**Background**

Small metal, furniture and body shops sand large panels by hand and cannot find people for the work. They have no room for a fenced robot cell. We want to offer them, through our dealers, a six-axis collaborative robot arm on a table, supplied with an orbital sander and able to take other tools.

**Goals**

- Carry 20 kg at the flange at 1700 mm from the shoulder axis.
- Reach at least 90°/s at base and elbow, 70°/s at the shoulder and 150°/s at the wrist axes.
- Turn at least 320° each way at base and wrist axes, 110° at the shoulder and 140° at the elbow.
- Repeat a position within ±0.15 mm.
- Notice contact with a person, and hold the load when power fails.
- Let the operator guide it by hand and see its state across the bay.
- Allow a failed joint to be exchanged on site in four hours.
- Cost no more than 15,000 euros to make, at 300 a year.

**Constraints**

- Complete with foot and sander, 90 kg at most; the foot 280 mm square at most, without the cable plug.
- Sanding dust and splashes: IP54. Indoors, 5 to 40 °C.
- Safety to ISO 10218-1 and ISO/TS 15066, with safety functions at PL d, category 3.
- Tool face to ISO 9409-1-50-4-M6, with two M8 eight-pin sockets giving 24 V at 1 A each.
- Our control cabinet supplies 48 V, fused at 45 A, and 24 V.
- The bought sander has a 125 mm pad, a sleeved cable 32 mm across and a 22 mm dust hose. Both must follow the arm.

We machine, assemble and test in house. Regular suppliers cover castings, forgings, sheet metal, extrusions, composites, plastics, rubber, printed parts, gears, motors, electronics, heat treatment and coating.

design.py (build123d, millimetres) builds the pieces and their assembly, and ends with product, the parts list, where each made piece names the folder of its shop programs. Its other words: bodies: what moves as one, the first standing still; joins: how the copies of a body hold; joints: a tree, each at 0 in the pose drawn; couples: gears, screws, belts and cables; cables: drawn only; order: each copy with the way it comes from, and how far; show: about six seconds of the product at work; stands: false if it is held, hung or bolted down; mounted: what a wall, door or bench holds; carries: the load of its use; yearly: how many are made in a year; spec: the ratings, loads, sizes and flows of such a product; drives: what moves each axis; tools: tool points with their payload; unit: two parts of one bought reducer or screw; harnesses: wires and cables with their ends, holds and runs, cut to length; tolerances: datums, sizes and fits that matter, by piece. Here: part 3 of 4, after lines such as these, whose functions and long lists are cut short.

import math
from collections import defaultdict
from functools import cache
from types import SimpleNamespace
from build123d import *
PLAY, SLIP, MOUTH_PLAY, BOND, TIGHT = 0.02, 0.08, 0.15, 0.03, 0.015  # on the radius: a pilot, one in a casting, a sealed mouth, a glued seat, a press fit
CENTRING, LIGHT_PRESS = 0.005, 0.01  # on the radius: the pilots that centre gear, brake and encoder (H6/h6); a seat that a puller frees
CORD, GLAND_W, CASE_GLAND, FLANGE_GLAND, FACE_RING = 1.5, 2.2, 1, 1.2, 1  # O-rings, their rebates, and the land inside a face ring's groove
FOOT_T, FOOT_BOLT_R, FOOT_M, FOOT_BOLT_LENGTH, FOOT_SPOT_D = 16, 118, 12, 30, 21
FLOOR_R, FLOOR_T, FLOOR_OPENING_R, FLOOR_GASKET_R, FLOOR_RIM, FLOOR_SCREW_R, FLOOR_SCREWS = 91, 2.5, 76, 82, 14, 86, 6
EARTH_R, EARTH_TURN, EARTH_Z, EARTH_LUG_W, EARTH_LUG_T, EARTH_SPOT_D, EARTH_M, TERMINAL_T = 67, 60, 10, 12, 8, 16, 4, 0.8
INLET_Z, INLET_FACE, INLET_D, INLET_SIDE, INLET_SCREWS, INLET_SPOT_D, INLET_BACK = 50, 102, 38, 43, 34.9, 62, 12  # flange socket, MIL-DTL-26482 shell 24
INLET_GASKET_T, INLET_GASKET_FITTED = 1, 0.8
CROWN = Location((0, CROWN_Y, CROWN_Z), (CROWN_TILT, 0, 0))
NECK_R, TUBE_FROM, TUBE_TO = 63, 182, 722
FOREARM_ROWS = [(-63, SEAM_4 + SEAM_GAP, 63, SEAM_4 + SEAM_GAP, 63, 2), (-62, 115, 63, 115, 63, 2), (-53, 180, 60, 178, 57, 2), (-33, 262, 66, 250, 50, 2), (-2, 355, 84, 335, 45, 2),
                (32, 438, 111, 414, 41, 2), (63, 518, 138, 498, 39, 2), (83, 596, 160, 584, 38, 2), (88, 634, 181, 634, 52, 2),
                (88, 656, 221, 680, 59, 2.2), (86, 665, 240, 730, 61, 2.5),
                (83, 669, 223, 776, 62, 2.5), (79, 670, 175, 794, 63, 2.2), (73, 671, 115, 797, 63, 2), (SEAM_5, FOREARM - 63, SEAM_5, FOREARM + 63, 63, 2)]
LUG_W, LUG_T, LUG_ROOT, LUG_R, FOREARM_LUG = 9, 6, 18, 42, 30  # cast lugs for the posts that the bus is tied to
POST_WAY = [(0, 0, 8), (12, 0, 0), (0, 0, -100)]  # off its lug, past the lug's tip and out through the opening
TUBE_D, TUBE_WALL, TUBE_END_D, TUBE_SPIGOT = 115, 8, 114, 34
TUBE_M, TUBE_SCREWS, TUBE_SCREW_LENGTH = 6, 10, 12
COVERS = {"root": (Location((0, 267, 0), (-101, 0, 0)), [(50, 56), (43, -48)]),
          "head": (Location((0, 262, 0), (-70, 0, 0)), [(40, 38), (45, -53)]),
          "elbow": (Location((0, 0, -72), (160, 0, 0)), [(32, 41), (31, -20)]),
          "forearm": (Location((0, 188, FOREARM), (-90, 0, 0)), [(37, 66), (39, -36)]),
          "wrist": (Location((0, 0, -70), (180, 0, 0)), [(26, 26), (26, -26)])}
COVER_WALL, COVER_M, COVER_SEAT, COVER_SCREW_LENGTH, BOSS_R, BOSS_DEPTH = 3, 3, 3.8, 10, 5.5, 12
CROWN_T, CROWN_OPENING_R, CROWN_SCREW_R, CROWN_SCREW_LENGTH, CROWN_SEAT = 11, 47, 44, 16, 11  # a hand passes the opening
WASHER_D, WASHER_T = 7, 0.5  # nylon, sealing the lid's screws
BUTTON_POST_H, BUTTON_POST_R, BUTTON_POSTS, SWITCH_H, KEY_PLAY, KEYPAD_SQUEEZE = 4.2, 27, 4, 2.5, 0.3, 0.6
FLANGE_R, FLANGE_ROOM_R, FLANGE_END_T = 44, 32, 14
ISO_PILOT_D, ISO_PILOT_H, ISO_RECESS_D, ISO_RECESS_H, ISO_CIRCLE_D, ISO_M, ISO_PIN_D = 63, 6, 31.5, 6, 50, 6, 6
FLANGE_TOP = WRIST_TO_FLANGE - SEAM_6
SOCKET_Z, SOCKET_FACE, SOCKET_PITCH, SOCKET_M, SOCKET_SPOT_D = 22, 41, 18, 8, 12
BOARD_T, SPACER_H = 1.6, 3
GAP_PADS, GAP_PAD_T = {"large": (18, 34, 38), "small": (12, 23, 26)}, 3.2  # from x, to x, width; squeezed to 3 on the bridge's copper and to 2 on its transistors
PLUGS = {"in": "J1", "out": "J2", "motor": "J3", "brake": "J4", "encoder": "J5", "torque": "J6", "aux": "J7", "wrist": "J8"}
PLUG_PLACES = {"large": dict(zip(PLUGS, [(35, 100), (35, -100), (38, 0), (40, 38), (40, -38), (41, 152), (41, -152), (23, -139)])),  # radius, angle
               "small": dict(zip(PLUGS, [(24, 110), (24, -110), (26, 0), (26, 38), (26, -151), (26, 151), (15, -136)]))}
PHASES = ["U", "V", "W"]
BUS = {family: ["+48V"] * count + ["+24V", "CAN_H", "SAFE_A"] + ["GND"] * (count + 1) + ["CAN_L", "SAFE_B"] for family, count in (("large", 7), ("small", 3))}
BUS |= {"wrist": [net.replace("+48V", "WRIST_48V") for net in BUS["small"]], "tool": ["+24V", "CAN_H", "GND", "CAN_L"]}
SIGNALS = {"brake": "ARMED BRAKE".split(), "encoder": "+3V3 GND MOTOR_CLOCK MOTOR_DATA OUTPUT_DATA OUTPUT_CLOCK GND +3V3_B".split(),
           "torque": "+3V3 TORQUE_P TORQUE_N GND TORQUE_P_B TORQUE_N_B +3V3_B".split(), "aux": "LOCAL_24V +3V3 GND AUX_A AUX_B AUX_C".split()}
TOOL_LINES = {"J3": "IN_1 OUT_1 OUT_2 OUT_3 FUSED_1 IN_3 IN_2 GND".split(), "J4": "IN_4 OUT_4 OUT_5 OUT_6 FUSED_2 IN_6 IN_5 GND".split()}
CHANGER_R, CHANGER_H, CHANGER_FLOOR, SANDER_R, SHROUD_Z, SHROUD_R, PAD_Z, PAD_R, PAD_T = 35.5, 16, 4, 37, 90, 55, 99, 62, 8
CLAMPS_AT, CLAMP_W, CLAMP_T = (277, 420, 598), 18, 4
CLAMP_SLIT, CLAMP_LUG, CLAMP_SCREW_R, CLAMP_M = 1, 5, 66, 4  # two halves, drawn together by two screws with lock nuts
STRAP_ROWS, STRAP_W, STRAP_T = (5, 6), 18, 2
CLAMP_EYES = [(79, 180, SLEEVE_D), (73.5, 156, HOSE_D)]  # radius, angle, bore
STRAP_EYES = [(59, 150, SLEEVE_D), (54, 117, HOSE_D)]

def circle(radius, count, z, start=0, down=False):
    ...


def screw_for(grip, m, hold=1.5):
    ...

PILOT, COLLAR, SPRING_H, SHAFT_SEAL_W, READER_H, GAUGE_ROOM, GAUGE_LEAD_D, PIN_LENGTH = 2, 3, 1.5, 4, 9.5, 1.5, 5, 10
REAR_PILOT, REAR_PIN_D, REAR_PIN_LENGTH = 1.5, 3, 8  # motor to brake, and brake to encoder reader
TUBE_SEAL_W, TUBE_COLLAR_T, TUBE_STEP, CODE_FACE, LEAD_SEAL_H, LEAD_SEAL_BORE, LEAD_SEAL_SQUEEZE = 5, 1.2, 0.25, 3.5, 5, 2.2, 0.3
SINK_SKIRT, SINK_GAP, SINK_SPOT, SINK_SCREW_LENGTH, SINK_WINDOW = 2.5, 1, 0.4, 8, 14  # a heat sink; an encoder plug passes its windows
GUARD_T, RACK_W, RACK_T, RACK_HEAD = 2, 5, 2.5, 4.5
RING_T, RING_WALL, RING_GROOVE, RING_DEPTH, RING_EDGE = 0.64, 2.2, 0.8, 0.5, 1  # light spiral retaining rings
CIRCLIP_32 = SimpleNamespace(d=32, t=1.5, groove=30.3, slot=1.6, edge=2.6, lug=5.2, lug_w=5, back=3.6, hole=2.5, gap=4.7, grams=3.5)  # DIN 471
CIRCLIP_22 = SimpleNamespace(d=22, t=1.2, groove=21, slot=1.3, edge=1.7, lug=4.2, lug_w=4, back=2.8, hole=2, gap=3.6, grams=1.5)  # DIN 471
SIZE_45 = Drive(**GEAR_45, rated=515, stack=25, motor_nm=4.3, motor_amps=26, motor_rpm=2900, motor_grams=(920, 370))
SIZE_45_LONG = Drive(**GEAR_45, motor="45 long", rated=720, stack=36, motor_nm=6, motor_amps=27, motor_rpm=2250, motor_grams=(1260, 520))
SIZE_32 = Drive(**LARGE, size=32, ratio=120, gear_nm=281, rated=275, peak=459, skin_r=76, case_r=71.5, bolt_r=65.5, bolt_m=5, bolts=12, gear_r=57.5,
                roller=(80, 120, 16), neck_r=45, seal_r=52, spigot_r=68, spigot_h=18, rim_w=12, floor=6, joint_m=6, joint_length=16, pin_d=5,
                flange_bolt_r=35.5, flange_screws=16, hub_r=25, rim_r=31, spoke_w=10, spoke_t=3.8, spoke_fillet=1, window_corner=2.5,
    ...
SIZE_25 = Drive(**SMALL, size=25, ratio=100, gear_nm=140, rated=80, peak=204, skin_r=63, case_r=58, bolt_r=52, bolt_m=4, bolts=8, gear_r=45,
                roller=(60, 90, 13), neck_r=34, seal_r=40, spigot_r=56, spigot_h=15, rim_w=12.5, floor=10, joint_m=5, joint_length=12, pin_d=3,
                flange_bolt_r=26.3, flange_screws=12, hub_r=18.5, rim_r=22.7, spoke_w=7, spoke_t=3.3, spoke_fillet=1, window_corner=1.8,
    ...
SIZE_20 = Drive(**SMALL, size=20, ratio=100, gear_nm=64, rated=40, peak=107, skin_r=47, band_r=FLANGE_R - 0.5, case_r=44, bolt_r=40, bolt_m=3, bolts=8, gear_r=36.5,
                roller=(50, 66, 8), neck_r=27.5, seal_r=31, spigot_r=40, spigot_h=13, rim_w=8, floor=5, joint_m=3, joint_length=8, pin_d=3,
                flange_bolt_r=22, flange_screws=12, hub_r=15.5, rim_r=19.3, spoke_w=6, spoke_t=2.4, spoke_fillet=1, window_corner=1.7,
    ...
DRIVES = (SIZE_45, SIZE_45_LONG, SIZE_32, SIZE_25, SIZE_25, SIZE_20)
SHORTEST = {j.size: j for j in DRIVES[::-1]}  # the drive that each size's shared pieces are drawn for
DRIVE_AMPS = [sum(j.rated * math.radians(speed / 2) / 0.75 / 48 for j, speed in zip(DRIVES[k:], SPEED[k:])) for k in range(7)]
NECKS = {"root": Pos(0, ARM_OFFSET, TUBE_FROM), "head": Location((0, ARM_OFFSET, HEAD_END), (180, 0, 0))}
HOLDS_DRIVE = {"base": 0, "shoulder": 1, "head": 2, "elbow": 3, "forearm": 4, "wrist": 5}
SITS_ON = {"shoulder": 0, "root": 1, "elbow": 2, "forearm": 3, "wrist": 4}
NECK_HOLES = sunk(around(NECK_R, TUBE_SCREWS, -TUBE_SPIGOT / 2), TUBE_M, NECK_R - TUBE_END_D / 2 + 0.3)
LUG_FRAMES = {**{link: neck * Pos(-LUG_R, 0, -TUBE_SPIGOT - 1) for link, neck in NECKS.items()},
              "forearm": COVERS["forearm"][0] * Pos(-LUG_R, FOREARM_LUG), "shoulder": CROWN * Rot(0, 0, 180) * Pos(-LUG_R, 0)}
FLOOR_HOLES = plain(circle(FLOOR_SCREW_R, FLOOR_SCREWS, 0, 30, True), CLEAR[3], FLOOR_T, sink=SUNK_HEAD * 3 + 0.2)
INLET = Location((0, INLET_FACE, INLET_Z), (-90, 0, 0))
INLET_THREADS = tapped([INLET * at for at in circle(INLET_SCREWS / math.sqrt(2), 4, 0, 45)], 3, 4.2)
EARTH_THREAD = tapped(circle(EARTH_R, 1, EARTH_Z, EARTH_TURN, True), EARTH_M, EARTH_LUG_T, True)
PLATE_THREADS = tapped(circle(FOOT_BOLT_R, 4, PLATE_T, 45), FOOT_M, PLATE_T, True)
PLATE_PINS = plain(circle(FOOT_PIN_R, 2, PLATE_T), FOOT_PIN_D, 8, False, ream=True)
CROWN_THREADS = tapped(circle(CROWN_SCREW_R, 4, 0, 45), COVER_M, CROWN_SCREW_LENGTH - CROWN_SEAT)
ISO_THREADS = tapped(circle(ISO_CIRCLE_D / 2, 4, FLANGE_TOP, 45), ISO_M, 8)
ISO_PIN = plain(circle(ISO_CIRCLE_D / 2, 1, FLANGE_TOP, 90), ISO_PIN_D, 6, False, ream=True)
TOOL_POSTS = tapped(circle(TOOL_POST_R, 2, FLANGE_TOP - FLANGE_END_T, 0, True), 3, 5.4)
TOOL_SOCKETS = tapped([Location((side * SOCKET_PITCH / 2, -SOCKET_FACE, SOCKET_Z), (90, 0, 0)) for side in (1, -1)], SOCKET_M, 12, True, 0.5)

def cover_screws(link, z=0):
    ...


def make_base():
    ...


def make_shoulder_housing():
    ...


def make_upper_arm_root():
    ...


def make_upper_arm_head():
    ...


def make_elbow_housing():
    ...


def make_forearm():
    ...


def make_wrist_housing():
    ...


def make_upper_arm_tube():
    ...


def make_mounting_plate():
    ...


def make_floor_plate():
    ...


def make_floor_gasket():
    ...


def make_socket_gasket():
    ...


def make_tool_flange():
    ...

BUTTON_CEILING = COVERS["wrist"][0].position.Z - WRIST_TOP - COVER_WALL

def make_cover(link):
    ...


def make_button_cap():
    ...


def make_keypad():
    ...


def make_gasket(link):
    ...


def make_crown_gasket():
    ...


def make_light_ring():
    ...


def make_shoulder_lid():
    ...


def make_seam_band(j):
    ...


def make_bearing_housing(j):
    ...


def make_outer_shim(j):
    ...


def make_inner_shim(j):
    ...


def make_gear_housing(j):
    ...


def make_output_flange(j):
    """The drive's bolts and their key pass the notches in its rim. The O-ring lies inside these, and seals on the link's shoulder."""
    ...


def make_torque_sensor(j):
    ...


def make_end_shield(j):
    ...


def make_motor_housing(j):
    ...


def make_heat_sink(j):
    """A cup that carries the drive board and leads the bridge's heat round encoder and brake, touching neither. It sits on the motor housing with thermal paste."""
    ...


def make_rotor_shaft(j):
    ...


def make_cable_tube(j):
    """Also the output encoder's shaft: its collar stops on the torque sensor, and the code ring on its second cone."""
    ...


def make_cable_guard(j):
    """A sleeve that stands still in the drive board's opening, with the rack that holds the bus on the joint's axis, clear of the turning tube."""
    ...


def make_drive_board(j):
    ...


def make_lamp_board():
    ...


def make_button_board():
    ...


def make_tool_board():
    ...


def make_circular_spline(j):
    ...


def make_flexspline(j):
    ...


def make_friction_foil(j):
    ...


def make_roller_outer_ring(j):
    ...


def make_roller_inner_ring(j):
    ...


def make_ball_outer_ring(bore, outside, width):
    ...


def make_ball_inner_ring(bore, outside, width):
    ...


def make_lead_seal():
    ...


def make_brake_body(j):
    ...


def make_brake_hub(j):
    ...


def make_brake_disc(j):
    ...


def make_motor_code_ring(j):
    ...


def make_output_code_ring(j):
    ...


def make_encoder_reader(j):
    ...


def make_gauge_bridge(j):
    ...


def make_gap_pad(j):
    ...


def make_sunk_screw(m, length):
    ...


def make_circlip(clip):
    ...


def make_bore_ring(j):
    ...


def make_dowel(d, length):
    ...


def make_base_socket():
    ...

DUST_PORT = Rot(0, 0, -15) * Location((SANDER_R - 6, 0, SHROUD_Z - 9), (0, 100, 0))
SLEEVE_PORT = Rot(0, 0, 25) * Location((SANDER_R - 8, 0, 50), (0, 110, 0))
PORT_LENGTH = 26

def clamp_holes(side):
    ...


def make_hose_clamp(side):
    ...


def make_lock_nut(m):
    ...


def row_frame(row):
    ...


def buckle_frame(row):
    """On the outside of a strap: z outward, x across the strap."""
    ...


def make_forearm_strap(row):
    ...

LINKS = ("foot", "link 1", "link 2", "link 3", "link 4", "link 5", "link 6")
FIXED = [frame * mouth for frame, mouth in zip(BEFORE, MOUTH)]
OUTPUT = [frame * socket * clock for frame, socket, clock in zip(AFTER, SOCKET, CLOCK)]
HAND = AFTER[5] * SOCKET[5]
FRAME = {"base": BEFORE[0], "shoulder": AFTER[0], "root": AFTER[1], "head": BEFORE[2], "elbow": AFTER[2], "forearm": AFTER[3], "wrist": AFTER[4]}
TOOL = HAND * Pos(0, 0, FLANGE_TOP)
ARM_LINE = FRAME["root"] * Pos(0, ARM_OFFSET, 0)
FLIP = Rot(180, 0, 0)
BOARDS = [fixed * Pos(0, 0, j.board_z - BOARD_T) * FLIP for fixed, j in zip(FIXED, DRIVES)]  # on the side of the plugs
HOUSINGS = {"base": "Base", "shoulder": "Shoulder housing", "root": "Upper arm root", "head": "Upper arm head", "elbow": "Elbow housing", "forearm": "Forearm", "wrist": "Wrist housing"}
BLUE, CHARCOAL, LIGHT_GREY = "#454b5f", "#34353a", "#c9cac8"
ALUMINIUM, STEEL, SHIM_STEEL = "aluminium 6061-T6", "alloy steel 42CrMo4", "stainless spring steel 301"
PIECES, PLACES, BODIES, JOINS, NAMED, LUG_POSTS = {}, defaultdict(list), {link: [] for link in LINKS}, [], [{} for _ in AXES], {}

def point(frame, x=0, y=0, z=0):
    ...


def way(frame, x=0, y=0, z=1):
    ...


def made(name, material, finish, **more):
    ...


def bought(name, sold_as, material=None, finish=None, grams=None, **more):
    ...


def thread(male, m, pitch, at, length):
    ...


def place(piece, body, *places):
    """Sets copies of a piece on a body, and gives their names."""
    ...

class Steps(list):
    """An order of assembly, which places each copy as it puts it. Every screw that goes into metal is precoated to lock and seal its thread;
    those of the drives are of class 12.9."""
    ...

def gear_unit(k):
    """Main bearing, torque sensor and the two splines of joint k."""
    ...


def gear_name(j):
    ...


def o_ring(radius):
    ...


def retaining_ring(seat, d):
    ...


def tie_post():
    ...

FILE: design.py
def ball_bearing(steps, number, sizes, grams, at, inner, outer, shaft):
    """Presses a bearing onto its shaft from behind, and gives the outer ring. inner, outer: the bodies of its rings."""
    sold_as = "sealed ball bearing {} C3, {} x {} x {}".format(number, *sizes)
    rings = [place(bought(f"Bearing {number} {ring} ring", sold_as, "bearing steel", "bright steel", grams // 2), body, at)[0] for ring, body in (("inner", inner), ("outer", outer))]
    steps.bring(rings, at, -1)
    JOINS.append([rings[0], shaft, "press"])
    return rings[1]


def brake_name(j):
    return f"slim spring-applied brake {j.brake_nm} N m, 24 V, with its own holding controller (10 W to lift, 2.5 W to hold) and a splined hub of bore {2 * j.hub_seat:g}"


def motor_unit(k):
    """Stator, rotor, end shield and wave generator of joint k. The front bearing takes the gear's thrust both ways; the rear one floats on its spring."""
    j, fixed, link, rotor, named, steps, spindle, front = DRIVES[k], FIXED[k], LINKS[k], f"rotor {k + 1}", NAMED[k], Steps(), Steps(), Steps()
    motor = f"frameless torque motor {2 * j.stator_r:g} x {j.stack}, bore {2 * j.rotor_bore:g}, {j.motor_nm} N m up to {j.motor_rpm} rpm, 48 V, {j.motor_amps} A"
    clip = j.circlip

    def bearing(unit, top):
        return ball_bearing(unit, j.ball_name, j.ball, j.ball_grams, fixed * Pos(0, 0, top - j.ball_w), rotor, link, shaft)

    named["shaft"] = shaft = spindle.put(made(f"Rotor shaft {j.motor}", STEEL, "bright steel"), rotor, fixed)
    named["rotor"] = spindle.put(bought(f"Rotor {j.motor}", motor, "steel ring with neodymium magnets", "nickel", j.motor_grams[1]), rotor, fixed, 1, 80, (shaft, "glue"))
    bearing(spindle, j.rear_ball)
    named["case"] = case = steps.put(made(f"Motor housing {j.motor}", ALUMINIUM, "aluminium"), link, fixed)
    named["stator"] = steps.put(bought(f"Stator {j.motor}", motor, "laminated steel, potted copper", "copper", j.motor_grams[0]), link, fixed, join=(case, "glue"))
    spring = bought(f"Wave spring {2 * j.ball_r:g}", f"bearing preload wave spring for a bore of {2 * j.ball_r:g}", "spring steel", "blackened steel", j.ball_grams / 36, flexible=True)
    steps.put(spring, link, fixed * Pos(0, 0, j.rear_ball - j.ball_w - SPRING_H), 1, 70)
    steps.group(f"spindle {k + 1}", spindle, fixed, 1, 100)
    shield = front.put(made(f"End shield {j.size}", ALUMINIUM, "aluminium"), link, fixed)
    JOINS.append([bearing(front, j.front_ball), shield, "press"])
    front.put(retaining_ring("bore", j.ball[1]), link, fixed * Pos(0, 0, j.front_ball - j.ball_w - RING_T), -1, 10)
    steps.group(f"shield {k + 1}", front, fixed)
    steps.put(retaining_ring("shaft", j.ball[0]), rotor, fixed * Pos(0, 0, j.front_ball), 1, 35)
    seal = bought(f"Shaft seal {j.ball[0]}", f"thin-section rotary shaft seal {j.ball[0]} x {2 * j.shaft_seal_r} x {SHAFT_SEAL_W}", "rubber NBR", "black rubber", 2)
    steps.put(seal, link, fixed * Pos(0, 0, j.spline_low - 1) * FLIP, -1, 35, (shield, "press"))
    named["cam"] = steps.put(bought(f"Wave generator {j.size}", gear_name(j), "bearing steel", "bright steel", j.grams["cam"]), rotor, fixed, join=(shaft, "press"))  # with sealant on the flats
    circlip = f"shaft circlip DIN 471 {clip.d} x {clip.t}, groove {clip.groove} x {clip.slot}"
    steps.put(bought(f"Circlip {clip.d}", circlip, "spring steel", "blackened steel", clip.grams, flexible=True), rotor, fixed * Pos(0, 0, j.spline_top), 1, 10)
    seal = bought(f"Tube seal {2 * j.tube_r:g}", f"rotary shaft seal {2 * j.tube_r:g} x {2 * j.tube_seal_r:g} x {TUBE_SEAL_W}", "rubber NBR", "black rubber", round(j.tube_seal_r**2 / 50))
    steps.put(seal, rotor, fixed * Pos(0, 0, j.tube_seal_z + TUBE_SEAL_W) * FLIP, -1, 20, (named["cam"], "press"))  # keeps the grease out of the hollow shaft
    steps.put(bought(f"Brake hub {j.size}", brake_name(j), "steel", "bright steel", j.hub_grams), rotor, fixed * Pos(0, 0, j.motor_low), -1, 30, (shaft, "press"))
    steps.put(retaining_ring("shaft", round(2 * j.hub_seat)), rotor, fixed * Pos(0, 0, j.hub_low - RING_T), -1, 15)
    return steps


def fit_flange(steps, k):
    j, output, turning, flange = DRIVES[k], OUTPUT[k], LINKS[k + 1], Steps()
    dish = flange.put(made(f"Output flange {j.size}", *j.metal), turning, output)
    flange.put(made(f"Inner shim {j.size}", SHIM_STEEL, "bright steel"), turning, output * Pos(0, 0, -j.lip), -1, 10)  # on the flange's pilot, where grease keeps it
    flange.dowels(j.flange_pin, turning, output, dish)
    steps.group(f"flange {k + 1}", flange, output)
    steps.screws(j.bolt_m, j.flange_length, turning, output, j.flange_holes.places)
    seal = bought("Lead seal", f"wire seal for a cable of {LEAD_SEAL_BORE} in a hole of {GAUGE_LEAD_D}", "rubber NBR", "black rubber", 0.1)
    steps.put(seal, turning, output * j.gauge_lead.places[0], 1, 15, (dish, "press"))


def cartridge(k):
    """The whole drive of joint k, as it is closed, wired, run in and calibrated on the bench. The output flange takes the torque through two dowels, which fit one way only.
    Anaerobic flange sealant closes the grease room's four bolted joints, laid all round and round each hole: bearing housing to gear housing, both faces of the
    circular spline, and torque sensor to output flange. The faces still seat metal on metal."""
    j, fixed, output, link, turning, rotor, named, steps = DRIVES[k], FIXED[k], OUTPUT[k], LINKS[k], LINKS[k + 1], f"rotor {k + 1}", NAMED[k], gear_unit(k)
    steps.group(f"motor {k + 1}", motor_unit(k), fixed, -1)
    steps.screws(j.gear_m, j.spline_length, link, fixed, j.shield_holes.places, j.shield_t)
    tube = steps.put(made(f"Cable tube {j.motor}", STEEL, "bright steel"), turning, output, 1, 180, (named["sensor"], "glue"))
    steps.put(o_ring(j.tube_r), turning, output * Pos(0, 0, j.sensor_top + GLAND_W / 2), 1, 15)
    fit_flange(steps, k)
    face, rear, kind = Pos(0, 0, j.motor_low), Pos(0, 0, j.brake_low), j.family.capitalize()
    threads = lambda holes, origin: [thread(False, holes.d, holes.pitch, origin.inverse() * at, holes.depth) for at in holes.places]
    brake = bought(f"Brake {j.size}", brake_name(j), "steel, copper coil", "blackened steel", j.grams["brake"], threads=threads(j.brake_threads, face))
    disc = bought(f"Brake disc {j.size}", brake_name(j), "steel with bonded linings", "#6b5a48 plastic", j.grams["brake"] // 20)
    named["brake"], = place(brake, link, fixed * face)
    pinned = Steps()
    pinned.bring([named["brake"], *place(disc, rotor, fixed * face)], fixed)
    pinned.dowels(j.brake_pin, link, fixed, named["brake"])
    steps.group(f"brake {k + 1}", pinned, fixed, -1)
    steps.screws(j.small_m, j.brake_length, link, fixed, j.brake_holes.places, -j.brake_holes.bore[1])
    steps.dowels(j.magnet_pin, link, fixed, named["brake"])

    encoder = (f"dual absolute magnetic ring encoder {2 * j.ring_r}, 17 bit at the motor, 20 bit at the output, multi-turn by a Wiegand counter that needs no supply, "
               "two separate BiSS-C channels of 3.3 V")
    steps.put(bought(f"{kind} motor code ring", encoder, "steel", "grey steel", j.encoder_grams[0]), rotor, fixed * rear, -1, join=(named["shaft"], "press"))
    code = steps.put(bought(f"{kind} output code ring", encoder, "steel", "grey steel", j.encoder_grams[1]), turning, output * rear, -1, join=(tube, "press"))
    ball_bearing(steps, j.steady_name, j.steady, j.steady_grams, fixed * Pos(0, 0, j.reader_low), turning, link, code)
    reader = bought(f"{kind} encoder reader", encoder, "aluminium carrier with a glass-epoxy board", "aluminium", j.encoder_grams[2])
    named["reader"] = steps.put(reader, link, fixed * rear, -1)
    steps.screws(j.post_m, j.reader_length, link, fixed, j.reader_holes.places, -j.reader_holes.bore[1])

    sink = steps.put(made(f"Heat sink {j.size}", ALUMINIUM, "aluminium"), link, fixed * Pos(0, 0, j.motor_low - SHORTEST[j.size].motor_low), -1)
    for at in j.sink_holes.places:
        steps.screws(j.post_m, SINK_SCREW_LENGTH, link, fixed, [at], -SINK_SPOT)
    (near, far, width), posts = GAP_PADS[j.family], j.board_threads.places
    pad = f"self-adhesive putty-soft thermal gap pad {far - near} x {width} x {GAP_PAD_T}, 5 W/mK"
    pad = bought(f"{kind} gap pad", pad, "silicone", "light grey plastic", round((far - near) * width * GAP_PAD_T / 320, 1))
    steps.put(pad, link, fixed * Pos(0, 0, j.sink_low), -1, 20, (sink, "glue"))
    named["board"] = steps.put(made(f"{kind} drive board", "FR4", "green"), link, fixed * Pos(0, 0, j.board_z) * FLIP)
    steps.screws(j.post_m, j.post_length, link, fixed, posts[1:], BOARD_T)
    named["guard"] = steps.put(made(f"{kind} cable guard", "PA12", "white plastic"), link, BOARDS[k])
    steps.screws(j.post_m, j.guard_length, link, fixed, posts[:1], BOARD_T + GUARD_T)
    named["post"] = steps.put(tie_post(), turning, output * j.post_thread.places[0])
    return steps


def spacer(m, height):
    return bought(f"Spacer M{m}x{height}", f"round spacer M{m} x {height}, bore {m + 0.2}, outside {2 * m:g}, brass", "brass", "brass", round(m * m * height / 55, 1))


def casting(link):
    body = LINKS[HOLDS_DRIVE[link] if link in HOLDS_DRIVE else SITS_ON[link] + 1]
    return made(HOUSINGS[link], "aluminium A356", (LIGHT_GREY if link == "base" else BLUE) + " paint"), body, FRAME[link]


def fit_drive(steps, k):
    """The closed cartridge is dowelled into its link and bolted through the notches of its flange. It goes in and comes out with its bus on it."""
    j = DRIVES[k]
    steps.dowels(j.seat_pin, LINKS[k], FIXED[k], HOUSINGS[list(HOLDS_DRIVE)[k]] + "-1")
    steps.group(f"drive {k + 1}", cartridge(k), FIXED[k], 1, 30 - j.board_z)
    NAMED[k]["bolts"] = steps.screws(j.bolt_m, j.bolt_length, LINKS[k], FIXED[k], j.case_bolts.places, -j.case_bolts.bore[1])
    steps.put(o_ring(j.dish_r + FACE_RING), LINKS[k + 1], OUTPUT[k] * Pos(0, 0, j.rim_top - FLANGE_GLAND / 2))


def close_seam(steps, k, carried, colour):
    """The screws that hold a link on the output of joint k, and the band over them. Undoing these parts the arm at that joint alone."""
    j = DRIVES[k]
    steps.sunk_screws(j.joint_m, j.joint_length, LINKS[k + 1], OUTPUT[k], j.joint_holes.places)
    band, = place(made(f"Seam band {j.size}", "rubber NBR", colour + " plastic"), LINKS[k + 1], OUTPUT[k])
    steps.append({"put": [band], "in_place": "opened"})  # a closed ring, stretched over the link into its bed and held by its own tension
    JOINS.append([band, carried, "press"])


def lug_post(link):
    return FRAME[link] * LUG_FRAMES[link] * Pos(0, 0, -LUG_T) * FLIP


def fit_lug_post(steps, link):
    frame = lug_post(link)
    LUG_POSTS[link], = place(tie_post(), casting(link)[1], frame)
    steps.append({"put": [LUG_POSTS[link]], "path": [point(Rot(*frame.orientation), *move) for move in POST_WAY]})


def fit_link(steps, link):
    names = place(*casting(link))
    steps.bring(names, OUTPUT[SITS_ON[link]])
    if link in LUG_FRAMES:
        fit_lug_post(steps, link)
    close_seam(steps, SITS_ON[link], names[0], BLUE)

def fit_cover(steps, link):
    frame, body = FRAME[link] * COVERS[link][0], casting(link)[1]
    steps.put(made(f"{link.capitalize()} gasket", "foam", "black rubber"), body, frame)
    if link == "wrist":
        cap, under = Steps(), frame * Pos(0, 0, BUTTON_CEILING - BUTTON_POST_H - BOARD_T)
        cap.put(made("Button cap", "ABS", CHARCOAL + " plastic"), body, frame)
        cap.put(made("Keypad", "silicone", "light grey plastic"), body, frame * Pos(0, 0, BUTTON_CEILING), -1)
        cap.put(made("Button board", "FR4", "green"), body, under, -1)
        cap.several(bought("Tapping screw", "TAPPING 2.2x6.5"), body, under, circle(BUTTON_POST_R, BUTTON_POSTS, 0, 0, True))
        steps.group("button cap", cap, frame)
    else:
        steps.put(made(f"{link.capitalize()} cover", "ABS", CHARCOAL + " plastic" if link == "elbow" else BLUE + " paint"), body, frame)
    steps.screws(COVER_M, COVER_SCREW_LENGTH, body, frame, cover_screws(link, COVER_SEAT))


def base_unit():
    steps, frame = Steps(), FRAME["base"]
    steps.put(*casting("base"))
    steps.put(made("Socket gasket", "rubber NBR", "black rubber"), "foot", frame * INLET)
    socket = bought("Base socket", "round flange socket MIL-DTL-26482, insert 24-31, 31 crimp pins of size 16, 13 A, one of them leading for earth, 250 V, IP67", "nickel-plated zinc", "nickel", 60)
    steps.put(socket, "foot", frame * INLET * Pos(0, 0, INLET_GASKET_FITTED))
    steps.screws(3, 8, "foot", frame, INLET_THREADS.places, 3 + INLET_GASKET_FITTED)
    NAMED[0]["earth"], = steps.screws(EARTH_M, 8, "foot", frame, EARTH_THREAD.places, TERMINAL_T)
    fit_drive(steps, 0)
    steps.put(made("Floor gasket", "foam", "black rubber"), "foot", frame * Pos(0, 0, FLOOR_T), -1)
    steps.put(made("Floor plate", "aluminium 5052-H32", "aluminium"), "foot", frame, -1)
    steps.several(bought("Countersunk screw M3x8", "ISO10642 M3x8"), "foot", frame, FLOOR_HOLES.places, -0.1)
    return steps


def flange_unit():
    steps, frame, body = Steps(), HAND, LINKS[6]
    steps.put(made("Tool flange", ALUMINIUM, "aluminium"), body, frame)
    socket = bought("Tool socket", "M8 panel socket, 8 pins, front mount with its own O-ring, 30 V, 1.5 A", "nickel-plated brass", "black plastic", 6,
                    threads=[thread(True, SOCKET_M, TOOL_SOCKETS.pitch, Location(), TOOL_SOCKETS.depth)])
    steps.several(spacer(3, SPACER_H), body, frame, TOOL_POSTS.places, 0, 50)
    steps.put(made("Tool board", "FR4", "green"), body, frame * Pos(0, 0, FLANGE_TOP - FLANGE_END_T - SPACER_H) * FLIP)
    steps.screws(3, 10, body, frame, TOOL_POSTS.places, SPACER_H + BOARD_T)
    steps.several(socket, body, frame, TOOL_SOCKETS.places)
    return steps


def fit_crown(steps):
    frame, body = FRAME["shoulder"] * CROWN, LINKS[1]
    steps.several(spacer(3, SPACER_H), body, frame, CROWN_THREADS.places)
    steps.put(made("Lamp board", "FR4", "white"), body, frame * Pos(0, 0, SPACER_H))
    steps.put(made("Crown gasket", "foam", "black rubber"), body, frame)
    lid = Steps()
    lens = lid.put(made("Light ring", "acrylic", "#d9dbde plastic"), body, frame)
    lid.put(made("Shoulder lid", "ABS", CHARCOAL + " plastic"), body, frame, join=(lens, "glue"))
    steps.group("shoulder lid", lid, frame)
    steps.several(bought("Sealing washer", f"NYLON M{COVER_M}"), body, frame, CROWN_THREADS.places, CROWN_SEAT - WASHER_T)
    steps.screws(COVER_M, CROWN_SCREW_LENGTH, body, frame, CROWN_THREADS.places, CROWN_SEAT)


def fit_sander(steps):
    kit = "orbital sander with brushless motor, 150 W from its own supply, 125 pad, 5 orbit"
    steps.dowels(ISO_PIN, LINKS[6], HAND, "Tool flange-1")
    changer = steps.put(bought("Quick changer", "manual quick changer with spring latches, ISO 9409-1-50-4-M6, 20 kg", "aluminium", "aluminium", 130), LINKS[6], TOOL)
    JOINS.append(["Sander-1", changer, "snap"])
    steps.screws(ISO_M, 12, LINKS[6], HAND, ISO_THREADS.places, CHANGER_FLOOR)
    steps.bring(place(bought("Sander", kit, "aluminium", "aluminium", 1100), LINKS[6], TOOL) + place(bought("Sanding pad", kit, "PA6", "#7c3138 plastic", 110), "pad", TOOL), TOOL)
    for frame in (ARM_LINE * Pos(0, 0, z) for z in CLAMPS_AT):
        for side, name in ((-1, "Hose clamp"), (1, "Hose clamp cap")):
            half = place(made(name, "PA6-GF30", "black plastic"), LINKS[2], frame)
            steps.bring(half, frame * Rot(0, 90, 0), side, 80)
            JOINS.append([*half, "Upper arm tube-1", "clamp"])
        steps.screws(CLAMP_M, screw_for(2 * CLAMP_LUG, CLAMP_M), LINKS[2], frame, clamp_holes(1).places)
        steps.several(bought("Lock nut", f"ISO10511 M{CLAMP_M}"), LINKS[2], frame, clamp_holes(-1).places)
    cinch = f"hook-and-loop cinch strap {STRAP_W} wide with its steel buckle, cut to length"
    for name, row in zip(("Long hose strap", "Short hose strap"), STRAP_ROWS):
        frame = FRAME["forearm"] * row_frame(FOREARM_ROWS[row])
        strap, = place(bought(name, cinch, "fabric", "black fabric", 20), LINKS[4], frame)
        steps.append({"put": [strap], "in_place": "wound"})
        steps.put(bought("Strap buckle", cinch, "nickel-plated steel", "nickel", 3), LINKS[4], frame * buckle_frame(row), 1, 10)
        JOINS.append([strap, "Forearm-1", "tie"])


def whole_arm():
    steps, floor = Steps(), Location()
    plate = steps.put(made("Mounting plate", ALUMINIUM, "aluminium"), "foot", floor)
    steps.dowels(PLATE_PINS, "foot", floor, plate)
    steps.group("base", base_unit(), floor)
    steps.screws(FOOT_M, FOOT_BOLT_LENGTH, "foot", floor, PLATE_THREADS.places, FOOT_T)
    fit_link(steps, "shoulder")
    fit_drive(steps, 1)
    fit_link(steps, "root")
    tube = steps.put(made("Upper arm tube", ALUMINIUM, "aluminium"), LINKS[2], ARM_LINE * Pos(0, 0, TUBE_FROM - TUBE_SPIGOT), join=("Upper arm root-1", "glue"))
    head = Steps()
    head.put(*casting("head"), join=(tube, "glue"))
    fit_lug_post(head, "head")
    steps.group("upper arm head", head, FRAME["head"])
    for link, neck in NECKS.items():
        steps.sunk_screws(TUBE_M, TUBE_SCREW_LENGTH, LINKS[2], FRAME[link] * neck, NECK_HOLES.places)
    for k, link in ((2, "elbow"), (3, "forearm"), (4, "wrist")):
        fit_drive(steps, k)
        fit_link(steps, link)
    fit_drive(steps, 5)
    steps.group("tool flange", flange_unit(), HAND)
    close_seam(steps, 5, "Tool flange-1", LIGHT_GREY)
    fit_crown(steps)
    for link in COVERS:
        fit_cover(steps, link)
    fit_sander(steps)
    return steps


ORDER = whole_arm()


# ---- Wiring ----
COLOURS = {"+48V": "red", "ARMED": "red", "FUSED_1": "red", "FUSED_2": "red", "+24V": "orange", "LOCAL_24V": "orange", "+3V3": "red", "+3V3_B": "orange", "GND": "black",
           "SAFE_A": "violet", "SAFE_B": "white", "CAN_H": "yellow", "CAN_L": "green"}
SPARE_COLOURS = ("brown", "blue", "white", "grey", "violet", "yellow", "green", "pink")
PHASE_WIRE = {45: ("AWG12", 2.9), 32: ("AWG14", 2.4), 25: ("AWG18", 1.7), 20: ("AWG20", 1.4)}  # size, diameter
# A full turn twists the bus over 187, 154, 154 and 133 mm in axes 1, 4, 5 and 6: 1930, 2340, 2340 and 2700 degrees a metre.
# So it has no jacket, and no wire thicker than bears that: AWG18 bears 2020, AWG20 2550, AWG22 2990 and AWG26 3950.
POWER_WIRE, OTHER_WIRE = {"large": 18, "small": 20, "tool": 22}, {"+24V": 20, "SAFE_A": 22, "SAFE_B": 26, "CAN_H": 26, "CAN_L": 26}  # AWG
TOOL_AMPS, LOGIC_AMPS, BRAKE_AMPS = 3, 0.05, 0.45  # both flange sockets; one board; one brake with its gate drivers
LOOP = {"large": 36, "small": 24}  # how far the bus loops behind a board
TIE_H = 14
FREE_LENGTHS = {"Inlet": [150, 110], "Torque 6": [90], "Tool socket 1": [27], "Tool socket 2": [27], "Lamp": [105], "Buttons": [75],
                "Motor 1": [126], "Motor 2": [128], "Motor 3": [119], "Motor 4": [88], "Motor 5": [88], "Motor 6": [84],
                "Brake 1": [55], "Brake 2": [55], "Brake 3": [55], "Brake 4": [50], "Brake 5": [50], "Brake 6": [50],
                "Encoders 1": [50], "Encoders 2": [50], "Encoders 3": [50], "Encoders 4": [40], "Encoders 5": [40], "Encoders 6": [40],
                "Bus 1": [65, 219, 75, 285, 140, 90], "Bus 2": [65, 232, 75, 145, 670, 145, 150], "Bus 3": [42, 210, 65, 115, 130],
                "Bus 4": [43, 181, 55, 650, 85, 105], "Bus 5": [43, 184, 55, 105, 130], "Bus 6": [43, 166, 80]}


def wires(nets, first, second, size="AWG28", amps=0.1, kind="silicone"):
    """One wire for each net, from a pin to the pin of the same number."""
    return [[net, f"{first}.{k + 1}", f"{second}.{k + 1}", f"{size} {COLOURS.get(net, SPARE_COLOURS[k])} {kind}", amps] for k, net in enumerate(nets)]


def bus_leads(k, first, second):
    """The wires that feed the board of joint k, from a plug of one kind to one of another.
    The two CAN wires are laid round each other once in 25 mm, so a turn of the joint only tightens or eases their lay by a fifth."""
    amps = {"+48V": DRIVE_AMPS[k], "+24V": TOOL_AMPS + LOGIC_AMPS * (7 - k), "SAFE_A": BRAKE_AMPS * (6 - k)}
    amps["GND"] = sum(amps.values())
    free, leads = list(enumerate(BUS[first], 1)), []
    for to, net in enumerate(BUS[second], 1):
        pin, source = free.pop([name.replace("WRIST_", "+") for _, name in free].index(net))
        kind = f"AWG{max(OTHER_WIRE.get(net, 0), POWER_WIRE[second])} {COLOURS[net]} PTFE flex" + " twisted pair" * net.startswith("CAN")
        leads.append([net if source == net else f"{source}>{net}", f"out.{pin}", f"in.{to}", kind, round(amps.get(net, 0.05) / BUS[second].count(net), 2)])
    return leads


TORQUE_CABLE = {"kind": "7xAWG30 cable with two twisted pairs", "d": LEAD_SEAL_BORE - 0.1, "from": "gauges", "to": "torque",
                "cores": [[net, str(k + 1), str(k + 1), COLOURS.get(net, SPARE_COLOURS[k]), 0.05] for k, net in enumerate(SIGNALS["torque"])]}


def harness(name, after, ends, runs, leads, cables=[], holds={}):
    """A run is its first end, the points that it is led past, and its second end. The long runs to a cast lug lie in braid."""
    lengths = FREE_LENGTHS.get(name, [0] * len(runs))
    return {"name": name, "after": after, "ends": ends, "holds": holds, "wires": leads, "cables": cables,
            "runs": [{"via": [run[0], length, *run[1:]], **({"cover": "braid"} if run[-1] in LUG_FRAMES else {})} for run, length in zip(runs, lengths)]}


def lead(on, frame, count, spread, by="lead"):
    """Wires that leave a unit along the frame's z, on a circle."""
    return {"on": on, "by": by, "at": point(frame), "out": way(frame), "pins": {str(k + 1): point(frame * at) for k, at in enumerate(circle(spread, count, 0))}}


def plug(k, name, **more):
    return {"board": NAMED[k]["board"], "ref": PLUGS[name], **more}


def behind(k, radius, angle, height):
    return point(BOARDS[k] * Rot(0, 0, angle), radius, 0, height)


def unit_leads(k):
    """The leads of one cartridge's motor, brake and encoders, each round the rim of its board; the last two leave by the heat sink's windows."""
    j, named, where = DRIVES[k], NAMED[k], PLUG_PLACES[DRIVES[k].family]
    side = lambda name, radius, z: FIXED[k] * Rot(0, 0, -where[name][1]) * Location((radius, 0, z), (0, 90, 0))
    over_rim = lambda name: ["unit", behind(k, max(j.board_r, j.brake_r) + 3, where[name][1], 0), behind(k, j.board_r, where[name][1], 13), "board"]
    size, d = PHASE_WIRE[j.size]
    rim, top = max(j.motor_r + 3 * d, j.board_r + 3 * d), LOOP[j.family] - 2
    bow = [behind(k, j.motor_r + 3.5 * d, 0, -20), behind(k, rim, 0, 0), behind(k, (rim + where["motor"][0]) / 2, 0, top)]
    return [harness(f"Motor {k + 1}", named["board"], {"unit": lead(named["stator"], side("motor", j.stator_r, j.lead_z), 3, 0.6 * d), "board": plug(k, "motor", fitted_in_place=True)},
                    [["unit", *bow, "board"]], wires(PHASES, "unit", "board", size, j.motor_amps, "PTFE")),
            harness(f"Brake {k + 1}", named["board"], {"unit": lead(named["brake"], side("brake", j.brake_r, j.brake_low + 4), 2, 0.6), "board": plug(k, "brake")},
                    [over_rim("brake")], wires(SIGNALS["brake"], "unit", "board", "AWG26", BRAKE_AMPS)),
            harness(f"Encoders {k + 1}", named["board"], {"unit": lead(named["reader"], side("encoder", j.reader_r, j.brake_low - 4), 8, 1.2), "board": plug(k, "encoder")},
                    [over_rim("encoder")], wires(SIGNALS["encoder"], "unit", "board"))]


def gauge_lead(k):
    j = DRIVES[k]
    at = OUTPUT[k] * j.gauge_lead.places[0] * Pos(0, 0, 0.5 - GAUGE_ROOM - j.gauge_lead.depth)
    return {"on": NAMED[k]["gauges"], "by": "lead", "at": point(at), "out": way(at), "fitted_in_place": True}  # threaded through the flange before its plug goes on


def through_joint(k, name="out", **more):
    """The end, holds and runs from a board's outgoing plug over joint k. The bus is tied on the axis to the cable guard, which stands still,
    and to the post on the output flange; between the two ties its wires lie loose and take up the twist."""
    j, named = DRIVES[k], NAMED[k]
    (radius, angle), post = PLUG_PLACES[j.family][name], j.post_thread.places[0].position
    holds = {"guard": {"tie": named["guard"], "at": point(BOARDS[k], z=j.tie_h), "along": way(BOARDS[k], z=-1)},
             "post": {"tie": named["post"], "at": point(OUTPUT[k], post.X, 0, j.floor + TIE_H), "along": way(OUTPUT[k], 1, 0, 0)}}
    runs = [["out", behind(k, radius / 2, angle, LOOP[j.family if name == "out" else "small"]), "guard"],
            ["guard", point(FIXED[k], z=j.motor_low), point(FIXED[k], z=j.floor - 4), "post"]]
    return plug(k, name, keyed="too short to reach the other socket", fitted_in_place=True, **more), holds, runs


def within(link, *points):
    return [point(FRAME[link], *at) for at in points]


# For each link: the lugs that the bus is tied to with the way to each, then the ways to the next board's bus plug and torque plug.
# A wide plug is met across its rows, so that its wires fan out flat
WAYS = [({"shoulder": within("shoulder", (22, -45, -98), (60, -38, -70), (78, -20, -15), (68, 0, 45), (45, 4, 74))},
         within("shoulder", (56, -42, 58), (68, -42, 30), (68, -50, 13), (58, -67, 10), (44, -74, 8)), within("shoulder", (22, -50, 62), (14, -68, 48))),
        ({"root": within("root", (-12, 165, 50), (-28, 205, 105)), "head": []},
         within("head", (-50, 216, -35), (-57, 220, -10), (-56, 236, 7), (-51, 259, 9), (-43, 268, 8)), within("head", (-34, 246, -48), (-22, 268, -20), (-20, 270, 18))),
        ({}, within("elbow", (16, 52, -44), (26, 25, -64), (25, 3, -66)), within("elbow", (12, 52, -44), (16, 25, -64), (13, -16, -60))),
        ({"forearm": [*(point(FRAME["forearm"] * row_frame(row), -15, 10) for row in FOREARM_ROWS[2:8]), *within("forearm", (-32, 135, 685))]},
         within("forearm", (-33, 200, 712), (-27, 221, 730)), within("forearm", (-40, 200, 725), (-32, 212, 752))),
        ({}, within("wrist", (12, 38, -32), (11, 35, -48), (14, 26, -64), (24, 8, -72)), within("wrist", (14, 36, -26), (34, 5, -36), (27, -22, -52), (19, -22, -66)))]


def bus(k):
    """Supply and data from the board of joint k to the next one, with the lead of joint k's torque sensor. It is threaded, pinned and tied on the bench,
    and parts from the arm at the next board's plugs. The shoulder has no cover behind its board: there the bus has a service loop, which reaches out of the
    drive's mouth. It is plugged while drive 2 hangs outside, drawn up through the crown as the drive goes in, and tied there."""
    j, bolted, family = DRIVES[k], NAMED[k + 1]["bolts"][-1], DRIVES[k + 1].family
    (lugs, to_bus, to_torque), steps_down = WAYS[k], family != j.family
    out, holds, runs = through_joint(k, "wrist" if steps_down else "out")
    runs.append(["gauges", point(OUTPUT[k], 0, j.hub_r - 2, j.floor + 6), point(OUTPUT[k], 3, 8, j.floor + TIE_H), "post"])
    for link, points in lugs.items():
        runs.append([list(holds)[-1], *points, link])
        along, closed = ((0, -1, 0), bolted) if link == "shoulder" else ((0, 0, 1), LUG_POSTS[link])
        holds[link] = {"tie": LUG_POSTS[link], "at": point(lug_post(link), LUG_W / 2 + j.bundle_r, 0, TIE_H), "along": way(lug_post(link), *along), "after": closed}
    runs += [[list(holds)[-1], *to_bus, "in"], [list(holds)[-1], *to_torque, "torque"]]
    plugged = {} if "shoulder" in lugs else {"after": bolted}
    ends = {"out": out, "gauges": gauge_lead(k), **{name: plug(k + 1, name, fitted_in_place=True, **plugged) for name in ("in", "torque")}}
    return harness(f"Bus {k + 1}", NAMED[k]["post"], ends, runs, bus_leads(k + 1, "wrist" if steps_down else j.family, family), [TORQUE_CABLE], holds)


def tool_bus():
    """Past its post it has a loop, so that the tool flange can be held off to plug it."""
    out, holds, runs = through_joint(5, after="@tool flange")
    loop = [point(OUTPUT[5], *at) for at in ((26, -9, 15), (16, -22, 10), (2, -16, 9))]
    return harness("Bus 6", NAMED[5]["post"], {"out": out, "in": tool_plug("J1")}, [*runs, ["post", *loop, "in"]], bus_leads(6, "small", "tool"), [], holds)


def tool_plug(ref, **more):
    return {"board": "Tool board-1", "ref": ref, **more}


EARTH = FRAME["base"] * EARTH_THREAD.places[0]
INLET_PINS = len(BUS["large"]) + 1
HARNESSES = [
    harness("Inlet", NAMED[0]["bolts"][-1],
            {"out": lead("Base socket-1", FRAME["base"] * INLET * Pos(0, 0, INLET_GASKET_FITTED - INLET_BACK) * FLIP, INLET_PINS, 13), "in": plug(0, "in"),
             "earth": {"on": NAMED[0]["earth"], "by": f"ring M{EARTH_M}", "at": point(EARTH), "out": way(EARTH, -1, 0, 0), "row": way(EARTH)}},
            [["out", *within("base", (-12, 72, 40), (-42, 50, 32), (-64, 28, 28), (-62, 12, 21), (-46, 8, 16)), "in"],
             ["out", *within("base", (6, 70, 38), (14, 34, 24)), "earth"]],
            [*bus_leads(0, "large", "large"), ["PE", f"out.{INLET_PINS}", "earth.1", "1.5 mm2 green-yellow"]]),
    *(leads for k in range(6) for leads in unit_leads(k)),
    *(bus(k) for k in range(5)),
    tool_bus(),
    harness("Torque 6", NAMED[5]["post"], {"gauges": gauge_lead(5), "torque": tool_plug("J2", fitted_in_place=True)},
            [["gauges", *(point(OUTPUT[5], *at) for at in ((8, 13, 13), (22, 10, 16), (12, 24, 20))), "torque"]], [], [TORQUE_CABLE]),
    *(harness(f"Tool socket {count}", "Tool socket-2", {"socket": lead(f"Tool socket-{count}", HAND * at * Pos(0, 0, -TOOL_SOCKETS.depth) * FLIP, 8, 1.8),
                                                        "board": tool_plug(ref, fitted_in_place=True)},
              [["socket", point(HAND * at, 0, -2, -2 * TOOL_SOCKETS.depth), "board"]], wires(TOOL_LINES[ref], "socket", "board", "AWG26", 1.5))
      for count, at, ref in zip((1, 2), TOOL_SOCKETS.places, ("J4", "J3"))),
    harness("Lamp", NAMED[1]["post"], {"drive": plug(1, "aux"), "lamp": {"board": "Lamp board-1", "ref": "J1"}},
            [["drive", *within("shoulder", (-24, -72, 28), (-8, -78, 40), (0, -62, 66)), "lamp"]], [wire for wire in wires(SIGNALS["aux"], "drive", "lamp") if wire[0] != "+3V3"]),
    harness("Buttons", NAMED[5]["bolts"][-1], {"drive": plug(5, "aux"), "keys": {"board": "Button board-1", "ref": "J1"}},
            [["drive", *within("wrist", (-8, -15, -68), (-20, -21, -71), (-9, -27, -74)), "keys"]], wires(SIGNALS["aux"], "drive", "keys")[1:])]


def dress(eye, start, over_elbow, past_wrist, port):
    """The way of a hose outside the arm: from the table through its eyes to the sander."""
    through = lambda frame, eyes_of: frame * circle(eyes_of[eye][0], 1, 0, eyes_of[eye][1])[0]
    clamps = [through(ARM_LINE * Pos(0, 0, z), CLAMP_EYES) for z in CLAMPS_AT]
    straps = [through(FRAME["forearm"] * row_frame(FOREARM_ROWS[row]), STRAP_EYES) for row in STRAP_ROWS]
    free = lambda stops: [[casting(link)[1], point(FRAME[link], *at), way(FRAME[link], *along)] for link, at, along in stops]
    return [*free(start), *([LINKS[2], point(at), way(at)] for at in clamps), *free(over_elbow), *([LINKS[4], point(at), way(at)] for at in straps),
            *free(past_wrist), [LINKS[6], point(TOOL * port, z=PORT_LENGTH), way(TOOL * port, z=-1)]]


SLEEVE = dress(0, [("base", (-100, 340, -4), (0, 0, 1)), ("root", (-118, 296, 20), (0.2, -0.45, 1)), ("root", (-98, 246, 150), (0.15, -0.3, 1))],
               [("head", (-100, 218, -80), (-0.1, 0, 1)), ("elbow", (-72, 205, -115), (-0.8, -0.2, 0.5)),
                ("elbow", (-126, 140, 50), (0.1, -0.2, 1)), ("elbow", (-86, 112, 285), (0.2, 0, 1))],
               [("forearm", (-124, 133, 620), (-0.5, -0.1, 1)), ("wrist", (-85, 100, -10), (0.1, -0.1, 1)), ("wrist", (-45, 95, 125), (0.3, -0.1, 1))], SLEEVE_PORT)
HOSE = dress(1, [("base", (-70, 360, -9), (0, 0, 1)), ("root", (-100, 326, 20), (0.2, -0.4, 1))],
             [("head", (-140, 254, -86), (-0.25, 0, 1)), ("elbow", (-116, 250, -111), (-0.8, -0.1, 0.6)),
              ("elbow", (-183, 210, 73), (0.1, -0.2, 1)), ("elbow", (-129, 175, 222), (0.45, -0.1, 1))],
             [("forearm", (-10, 240, 670), (0.3, 0.2, 1)), ("forearm", (58, 212, 798), (0.6, -0.55, 0.6)), ("wrist", (20, 105, 167), (0.05, -0.8, 0.55))], DUST_PORT)


def pilots(j):
    """The turned fits that put both splines, the wave generator and the brake on the main bearing's axis: radius, level and grade of each."""
    return {f"Bearing housing {j.size}": [(j.race_out, j.race_low, "H6")],
            f"Gear housing {j.size}": [(j.race_out - CENTRING, j.case_low + PILOT / 2, "h6"), (j.spline_r + CENTRING, j.spline_top - PILOT / 2, "H6")],
            f"End shield {j.size}": [(j.spline_r + CENTRING, j.spline_low + PILOT / 2, "H6"), (j.stator_r + BOND - CENTRING, j.shield_low - PILOT / 2, "h6")],
            f"Motor housing {j.motor}": [(j.stator_r + BOND, j.shield_low - PILOT, "H6"), (j.brake_r + CENTRING, j.motor_low - REAR_PILOT / 2, "H6")],
            f"Torque sensor {j.size}": [(j.boss_bore - CENTRING, j.hub_face - PILOT / 2, "h6")]}


TOLERANCES = {piece: {"features": [{"at": point(Location(), x=r, z=z), "size": grade} for r, z, grade in fits]} for j in DRIVES for piece, fits in pilots(j).items()}


def copies(name, piece):
    return [at * piece for at in PLACES[name]]


if __name__ == "__main__":
    assembly = Compound(children=[
        *copies("Base", make_base()),  # Base
        *copies("Bearing housing 20", make_bearing_housing(SIZE_20)),  # Bearing housing 20
        *copies("Bearing housing 25", make_bearing_housing(SIZE_25)),  # Bearing housing 25
        *copies("Bearing housing 32", make_bearing_housing(SIZE_32)),  # Bearing housing 32
        *copies("Bearing housing 45", make_bearing_housing(SIZE_45)),  # Bearing housing 45
        *copies("Button board", make_button_board()),  # Button board
        *copies("Button cap", make_button_cap()),  # Button cap
        *copies("Cable tube 20", make_cable_tube(SIZE_20)),  # Cable tube 20
        *copies("Cable tube 25", make_cable_tube(SIZE_25)),  # Cable tube 25
        *copies("Cable tube 32", make_cable_tube(SIZE_32)),  # Cable tube 32
        *copies("Cable tube 45", make_cable_tube(SIZE_45)),  # Cable tube 45
        *copies("Cable tube 45 long", make_cable_tube(SIZE_45_LONG)),  # Cable tube 45 long
        *copies("Crown gasket", make_crown_gasket()),  # Crown gasket
        *copies("Elbow cover", make_cover("elbow")),  # Elbow cover
        *copies("Elbow gasket", make_gasket("elbow")),  # Elbow gasket
        *copies("Elbow housing", make_elbow_housing()),  # Elbow housing
        *copies("End shield 20", make_end_shield(SIZE_20)),  # End shield 20
        *copies("End shield 25", make_end_shield(SIZE_25)),  # End shield 25
        *copies("End shield 32", make_end_shield(SIZE_32)),  # End shield 32
        *copies("End shield 45", make_end_shield(SIZE_45)),  # End shield 45
        *copies("Floor gasket", make_floor_gasket()),  # Floor gasket
        *copies("Floor plate", make_floor_plate()),  # Floor plate
        *copies("Forearm", make_forearm()),  # Forearm
        *copies("Forearm cover", make_cover("forearm")),  # Forearm cover
        *copies("Forearm gasket", make_gasket("forearm")),  # Forearm gasket
        *copies("Gear housing 20", make_gear_housing(SIZE_20)),  # Gear housing 20
        *copies("Gear housing 25", make_gear_housing(SIZE_25)),  # Gear housing 25
        *copies("Gear housing 32", make_gear_housing(SIZE_32)),  # Gear housing 32
        *copies("Gear housing 45", make_gear_housing(SIZE_45)),  # Gear housing 45
        *copies("Head cover", make_cover("head")),  # Head cover
        *copies("Head gasket", make_gasket("head")),  # Head gasket
        *copies("Heat sink 20", make_heat_sink(SIZE_20)),  # Heat sink 20
        *copies("Heat sink 25", make_heat_sink(SIZE_25)),  # Heat sink 25
        *copies("Heat sink 32", make_heat_sink(SIZE_32)),  # Heat sink 32
        *copies("Heat sink 45", make_heat_sink(SIZE_45)),  # Heat sink 45
        *copies("Hose clamp", make_hose_clamp(-1)),  # Hose clamp
        *copies("Hose clamp cap", make_hose_clamp(1)),  # Hose clamp cap
        *copies("Inner shim 20", make_inner_shim(SIZE_20)),  # Inner shim 20
        *copies("Inner shim 25", make_inner_shim(SIZE_25)),  # Inner shim 25
        *copies("Inner shim 32", make_inner_shim(SIZE_32)),  # Inner shim 32
        *copies("Inner shim 45", make_inner_shim(SIZE_45)),  # Inner shim 45
        *copies("Keypad", make_keypad()),  # Keypad
        *copies("Lamp board", make_lamp_board()),  # Lamp board
        *copies("Large cable guard", make_cable_guard(SIZE_45)),  # Large cable guard
        *copies("Large drive board", make_drive_board(SIZE_45)),  # Large drive board
        *copies("Light ring", make_light_ring()),  # Light ring
        *copies("Motor housing 20", make_motor_housing(SIZE_20)),  # Motor housing 20
        *copies("Motor housing 25", make_motor_housing(SIZE_25)),  # Motor housing 25
        *copies("Motor housing 32", make_motor_housing(SIZE_32)),  # Motor housing 32
        *copies("Motor housing 45", make_motor_housing(SIZE_45)),  # Motor housing 45
        *copies("Motor housing 45 long", make_motor_housing(SIZE_45_LONG)),  # Motor housing 45 long
        *copies("Mounting plate", make_mounting_plate()),  # Mounting plate
        *copies("Outer shim 20", make_outer_shim(SIZE_20)),  # Outer shim 20
        *copies("Outer shim 25", make_outer_shim(SIZE_25)),  # Outer shim 25
        *copies("Outer shim 32", make_outer_shim(SIZE_32)),  # Outer shim 32
        *copies("Outer shim 45", make_outer_shim(SIZE_45)),  # Outer shim 45
        *copies("Output flange 20", make_output_flange(SIZE_20)),  # Output flange 20
        *copies("Output flange 25", make_output_flange(SIZE_25)),  # Output flange 25
        *copies("Output flange 32", make_output_flange(SIZE_32)),  # Output flange 32
        *copies("Output flange 45", make_output_flange(SIZE_45)),  # Output flange 45
        *copies("Root cover", make_cover("root")),  # Root cover
        *copies("Root gasket", make_gasket("root")),  # Root gasket
        *copies("Rotor shaft 20", make_rotor_shaft(SIZE_20)),  # Rotor shaft 20
        *copies("Rotor shaft 25", make_rotor_shaft(SIZE_25)),  # Rotor shaft 25
        *copies("Rotor shaft 32", make_rotor_shaft(SIZE_32)),  # Rotor shaft 32
        *copies("Rotor shaft 45", make_rotor_shaft(SIZE_45)),  # Rotor shaft 45
        *copies("Rotor shaft 45 long", make_rotor_shaft(SIZE_45_LONG)),  # Rotor shaft 45 long
        *copies("Seam band 20", make_seam_band(SIZE_20)),  # Seam band 20
        *copies("Seam band 25", make_seam_band(SIZE_25)),  # Seam band 25
        *copies("Seam band 32", make_seam_band(SIZE_32)),  # Seam band 32
        *copies("Seam band 45", make_seam_band(SIZE_45)),  # Seam band 45
        *copies("Shoulder housing", make_shoulder_housing()),  # Shoulder housing
        *copies("Shoulder lid", make_shoulder_lid()),  # Shoulder lid
        *copies("Small cable guard", make_cable_guard(SIZE_25)),  # Small cable guard
        *copies("Small drive board", make_drive_board(SIZE_25)),  # Small drive board
        *copies("Socket gasket", make_socket_gasket()),  # Socket gasket
        *copies("Tool board", make_tool_board()),  # Tool board
        *copies("Tool flange", make_tool_flange()),  # Tool flange
        *copies("Torque sensor 20", make_torque_sensor(SIZE_20)),  # Torque sensor 20
        *copies("Torque sensor 25", make_torque_sensor(SIZE_25)),  # Torque sensor 25
        *copies("Torque sensor 32", make_torque_sensor(SIZE_32)),  # Torque sensor 32
        *copies("Torque sensor 45", make_torque_sensor(SIZE_45)),  # Torque sensor 45
        *copies("Upper arm head", make_upper_arm_head()),  # Upper arm head
        *copies("Upper arm root", make_upper_arm_root()),  # Upper arm root
        *copies("Upper arm tube", make_upper_arm_tube()),  # Upper arm tube
        *copies("Wrist gasket", make_gasket("wrist")),  # Wrist gasket
        *copies("Wrist housing", make_wrist_housing()),  # Wrist housing
        *copies("Base socket", make_base_socket()),  # Base socket
        *copies("Bearing 6704 inner ring", make_ball_inner_ring(*SIZE_25.steady)),  # Bearing 6704 inner ring
        *copies("Bearing 6704 outer ring", make_ball_outer_ring(*SIZE_25.steady)),  # Bearing 6704 outer ring
        *copies("Bearing 6705 inner ring", make_ball_inner_ring(*SIZE_25.ball)),  # Bearing 6705 inner ring
        *copies("Bearing 6705 outer ring", make_ball_outer_ring(*SIZE_25.ball)),  # Bearing 6705 outer ring
        *copies("Bearing 6706 inner ring", make_ball_inner_ring(*SIZE_45.steady)),  # Bearing 6706 inner ring
        *copies("Bearing 6706 outer ring", make_ball_outer_ring(*SIZE_45.steady)),  # Bearing 6706 outer ring
        *copies("Bearing 6807 inner ring", make_ball_inner_ring(*SIZE_45.ball)),  # Bearing 6807 inner ring
        *copies("Bearing 6807 outer ring", make_ball_outer_ring(*SIZE_45.ball)),  # Bearing 6807 outer ring
        *copies("Bore ring 32", make_bore_ring(SIZE_25)),  # Bore ring 32
        *copies("Bore ring 47", make_bore_ring(SIZE_45)),  # Bore ring 47
        *copies("Brake 20", make_brake_body(SIZE_20)),  # Brake 20
        *copies("Brake 25", make_brake_body(SIZE_25)),  # Brake 25
        *copies("Brake 32", make_brake_body(SIZE_32)),  # Brake 32
        *copies("Brake 45", make_brake_body(SIZE_45)),  # Brake 45

        *copies("Brake disc 20", make_brake_disc(SIZE_20)),  # Brake disc 20
        *copies("Brake disc 25", make_brake_disc(SIZE_25)),  # Brake disc 25
        *copies("Brake disc 32", make_brake_disc(SIZE_32)),  # Brake disc 32
        *copies("Brake disc 45", make_brake_disc(SIZE_45)),  # Brake disc 45
        *copies("Brake hub 20", make_brake_hub(SIZE_20)),  # Brake hub 20
        *copies("Brake hub 25", make_brake_hub(SIZE_25)),  # Brake hub 25
        *copies("Brake hub 32", make_brake_hub(SIZE_32)),  # Brake hub 32
        *copies("Brake hub 45", make_brake_hub(SIZE_45)),  # Brake hub 45
        *copies("Circlip 22", make_circlip(CIRCLIP_22)),  # Circlip 22
        *copies("Circlip 32", make_circlip(CIRCLIP_32)),  # Circlip 32
        *copies("Circular spline 20", make_circular_spline(SIZE_20)),  # Circular spline 20
        *copies("Circular spline 25", make_circular_spline(SIZE_25)),  # Circular spline 25
        *copies("Circular spline 32", make_circular_spline(SIZE_32)),  # Circular spline 32
        *copies("Circular spline 45", make_circular_spline(SIZE_45)),  # Circular spline 45
        *copies("Countersunk screw M3x8", make_sunk_screw(3, 8)),  # Countersunk screw M3x8
        *copies("Countersunk screw M5x12", make_sunk_screw(5, 12)),  # Countersunk screw M5x12
        *copies("Countersunk screw M6x12", make_sunk_screw(6, 12)),  # Countersunk screw M6x12
        *copies("Countersunk screw M6x16", make_sunk_screw(6, 16)),  # Countersunk screw M6x16
        *copies("Countersunk screw M8x20", make_sunk_screw(8, 20)),  # Countersunk screw M8x20
        *copies("Dowel 3x10", make_dowel(3, 10)),  # Dowel 3x10
        *copies("Dowel 3x8", make_dowel(3, 8)),  # Dowel 3x8
        *copies("Dowel 5x10", make_dowel(5, 10)),  # Dowel 5x10
        *copies("Dowel 6x12", make_dowel(6, 12)),  # Dowel 6x12
        *copies("Dowel 8x16", make_dowel(8, 16)),  # Dowel 8x16
        *copies("Flexspline 20", make_flexspline(SIZE_20)),  # Flexspline 20
        *copies("Flexspline 25", make_flexspline(SIZE_25)),  # Flexspline 25
        *copies("Flexspline 32", make_flexspline(SIZE_32)),  # Flexspline 32
        *copies("Flexspline 45", make_flexspline(SIZE_45)),  # Flexspline 45
        *copies("Friction foil 20", make_friction_foil(SIZE_20)),  # Friction foil 20
        *copies("Friction foil 25", make_friction_foil(SIZE_25)),  # Friction foil 25
        *copies("Friction foil 32", make_friction_foil(SIZE_32)),  # Friction foil 32
        *copies("Friction foil 45", make_friction_foil(SIZE_45)),  # Friction foil 45
        *copies("Gauge bridge 20", make_gauge_bridge(SIZE_20)),  # Gauge bridge 20
        *copies("Gauge bridge 25", make_gauge_bridge(SIZE_25)),  # Gauge bridge 25
        *copies("Gauge bridge 32", make_gauge_bridge(SIZE_32)),  # Gauge bridge 32
        *copies("Gauge bridge 45", make_gauge_bridge(SIZE_45)),  # Gauge bridge 45
        *copies("Large encoder reader", make_encoder_reader(SIZE_45)),  # Large encoder reader
        *copies("Large gap pad", make_gap_pad(SIZE_45)),  # Large gap pad
        *copies("Large motor code ring", make_motor_code_ring(SIZE_45)),  # Large motor code ring
        *copies("Large output code ring", make_output_code_ring(SIZE_45)),  # Large output code ring
        *copies("Lead seal", make_lead_seal()),  # Lead seal
        *copies("Lock nut", make_lock_nut(CLAMP_M)),  # Lock nut
        *copies("Long hose strap", make_forearm_strap(STRAP_ROWS[0])),  # Long hose strap
        *copies("Main bearing inner ring 20", make_roller_inner_ring(SIZE_20)),  # Main bearing inner ring 20
        *copies("Main bearing inner ring 25", make_roller_inner_ring(SIZE_25)),  # Main bearing inner ring 25
        *copies("Main bearing inner ring 32", make_roller_inner_ring(SIZE_32)),  # Main bearing inner ring 32
        *copies("Main bearing inner ring 45", make_roller_inner_ring(SIZE_45)),  # Main bearing inner ring 45
        *copies("Main bearing outer ring 20", make_roller_outer_ring(SIZE_20)),  # Main bearing outer ring 20
        *copies("Main bearing outer ring 25", make_roller_outer_ring(SIZE_25)),  # Main bearing outer ring 25
        *copies("Main bearing outer ring 32", make_roller_outer_ring(SIZE_32)),  # Main bearing outer ring 32
